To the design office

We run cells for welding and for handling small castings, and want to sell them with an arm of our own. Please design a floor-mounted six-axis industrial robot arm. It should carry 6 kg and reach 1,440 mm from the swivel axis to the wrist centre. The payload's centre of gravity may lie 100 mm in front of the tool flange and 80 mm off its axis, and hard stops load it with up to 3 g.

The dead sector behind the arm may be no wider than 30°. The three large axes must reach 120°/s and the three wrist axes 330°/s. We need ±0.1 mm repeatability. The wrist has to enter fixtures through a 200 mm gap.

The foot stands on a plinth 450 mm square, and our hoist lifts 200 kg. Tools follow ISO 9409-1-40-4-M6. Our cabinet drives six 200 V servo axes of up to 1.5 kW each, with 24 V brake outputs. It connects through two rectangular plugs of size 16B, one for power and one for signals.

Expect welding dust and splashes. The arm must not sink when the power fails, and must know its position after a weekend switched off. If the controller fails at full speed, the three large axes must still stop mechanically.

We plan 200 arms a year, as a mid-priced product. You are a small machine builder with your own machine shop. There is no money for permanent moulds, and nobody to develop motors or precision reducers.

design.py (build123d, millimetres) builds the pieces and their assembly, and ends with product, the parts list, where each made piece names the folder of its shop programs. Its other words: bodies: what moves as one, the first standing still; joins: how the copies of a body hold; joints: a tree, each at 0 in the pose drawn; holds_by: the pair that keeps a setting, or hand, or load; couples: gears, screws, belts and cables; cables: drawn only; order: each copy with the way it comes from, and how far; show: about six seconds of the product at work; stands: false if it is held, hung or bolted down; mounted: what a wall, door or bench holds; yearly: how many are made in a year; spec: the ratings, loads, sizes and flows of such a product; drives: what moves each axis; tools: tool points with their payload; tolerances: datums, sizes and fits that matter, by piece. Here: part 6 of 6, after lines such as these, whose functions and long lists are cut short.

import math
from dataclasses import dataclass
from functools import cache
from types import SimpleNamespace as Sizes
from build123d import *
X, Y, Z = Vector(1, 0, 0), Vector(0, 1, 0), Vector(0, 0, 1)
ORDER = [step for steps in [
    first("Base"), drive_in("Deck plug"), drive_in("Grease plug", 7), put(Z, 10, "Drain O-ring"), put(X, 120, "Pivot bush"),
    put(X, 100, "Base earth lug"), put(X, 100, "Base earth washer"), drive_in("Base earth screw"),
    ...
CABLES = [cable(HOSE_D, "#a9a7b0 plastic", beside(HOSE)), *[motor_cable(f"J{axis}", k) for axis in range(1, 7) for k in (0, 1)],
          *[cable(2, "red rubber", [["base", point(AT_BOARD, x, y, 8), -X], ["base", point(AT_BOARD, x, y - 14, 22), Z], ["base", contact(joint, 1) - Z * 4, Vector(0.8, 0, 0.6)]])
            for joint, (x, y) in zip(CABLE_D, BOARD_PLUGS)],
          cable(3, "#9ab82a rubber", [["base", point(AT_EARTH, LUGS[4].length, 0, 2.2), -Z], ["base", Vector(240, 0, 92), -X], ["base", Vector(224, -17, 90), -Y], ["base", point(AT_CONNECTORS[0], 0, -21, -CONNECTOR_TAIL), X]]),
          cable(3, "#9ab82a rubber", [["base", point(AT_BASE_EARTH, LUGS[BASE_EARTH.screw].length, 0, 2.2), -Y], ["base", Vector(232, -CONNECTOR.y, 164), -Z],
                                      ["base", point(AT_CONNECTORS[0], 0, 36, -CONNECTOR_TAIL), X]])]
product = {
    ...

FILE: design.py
    # Supply: the controller's cabinet (3 x 200 V, 4 kVA), through Connector-1 (U, V, W and earth of each motor: J1 and J2 on its eight 40 A contacts, J3 to J6 on sixteen of 16 A)
    #   and Signal connector-1 (12 contacts for the brakes, 36 for the encoders and thermal protectors, 6 for screens).
    # Motors, from six servo amplifiers at 200 V: J1 and J2 1500 W, 9 A, 27 A for 3 s, 1.5 mm2; J3 750 W, 4.4 A, 13 A peak, 0.75 mm2; all three on M17 power plugs;
    #   J4 200 W, 1.5 A, 4.6 A peak; J5 and J6 100 W, 0.9 A, 2.8 A peak, 0.34 mm2, on M12 power plugs. Each has its orange cable with U, V, W, earth and two brake cores of 0.34 mm2.
    #   All are torsion-rated robot cables with a spiral screen and a PUR sheath, for 360 degrees of twist a metre each way and moving bends of 7.5 diameters,
    #   with thin-walled ETFE cores (1.2 across at 0.34 mm2, 1.6 at 0.75, 2.1 at 1.5). They fill 42% of the liner and 59% of the hose.
    # Brakes: 24 V, 3 A in all, from the cabinet's six brake outputs; they close without current.
    # Encoders: 5 V, 0.15 A each, and RS-485, to the amplifiers by the green cables (four pairs of 0.14 mm2), which also carry the thermal protectors' loop. With the cabinet off, 3.6 V from
    #   the battery board: each cable's fourth pair, in red, leaves its sheath behind the connector and ends in a keyed plug there. The board's two cells are changed one at a time,
    #   with the cabinet off, and the other keeps the count. Fuses and the earth leakage breaker are in the cabinet.
    # Plugs: the green cables end in M8 signal plugs, which fit no power socket. Each motor's two leads are sleeved together up to their plugs and cut to their own length,
    #   and an amplifier enables only when it reads its own encoder's serial number.
    # Stop: the two-channel stop buttons on cabinet and pendant open the drives' contactors and the brake supply.
    # Earth: two yellow-green leads of 2.5 mm2 from Connector-1, to the panel's earth screw and to the base's own, on bare metal; each motor's earth core bonds the link that carries it.
    # The cables of J3 to J6 run in the grey hose; none crosses J4, since the wrist's motors sit behind the elbow.
    "cables": CABLES,
    "order": ORDER,
    "show": [{"move": {"J1": -60, "J2": -60, "J3": 45, "J5": -35}, "seconds": 1.5},
             {"move": {"J2": -85, "J3": 60, "J5": -20, "J6": 90}, "seconds": 0.8},
             {"move": {"J1": 110, "J2": -40, "J3": 75, "J4": 90, "J5": 70}, "seconds": 1.8},
             {"move": {"J2": -75, "J3": 55, "J4": 0, "J5": -25, "J6": -180}, "seconds": 1},
             {"move": {"J1": 0, "J2": 0, "J3": 0, "J5": 0, "J6": 0}, "seconds": 1.4}],
    "stands": False,
    "mounted": ["Base-1"],
    "spec": {"grams": 160000, "mates": [["Tool flange-1", "PCD 40"]],
             "loads": [{"on": "Tool flange-1", "newtons": 180, "way": -Z}]},  # the payload at 3 g
}
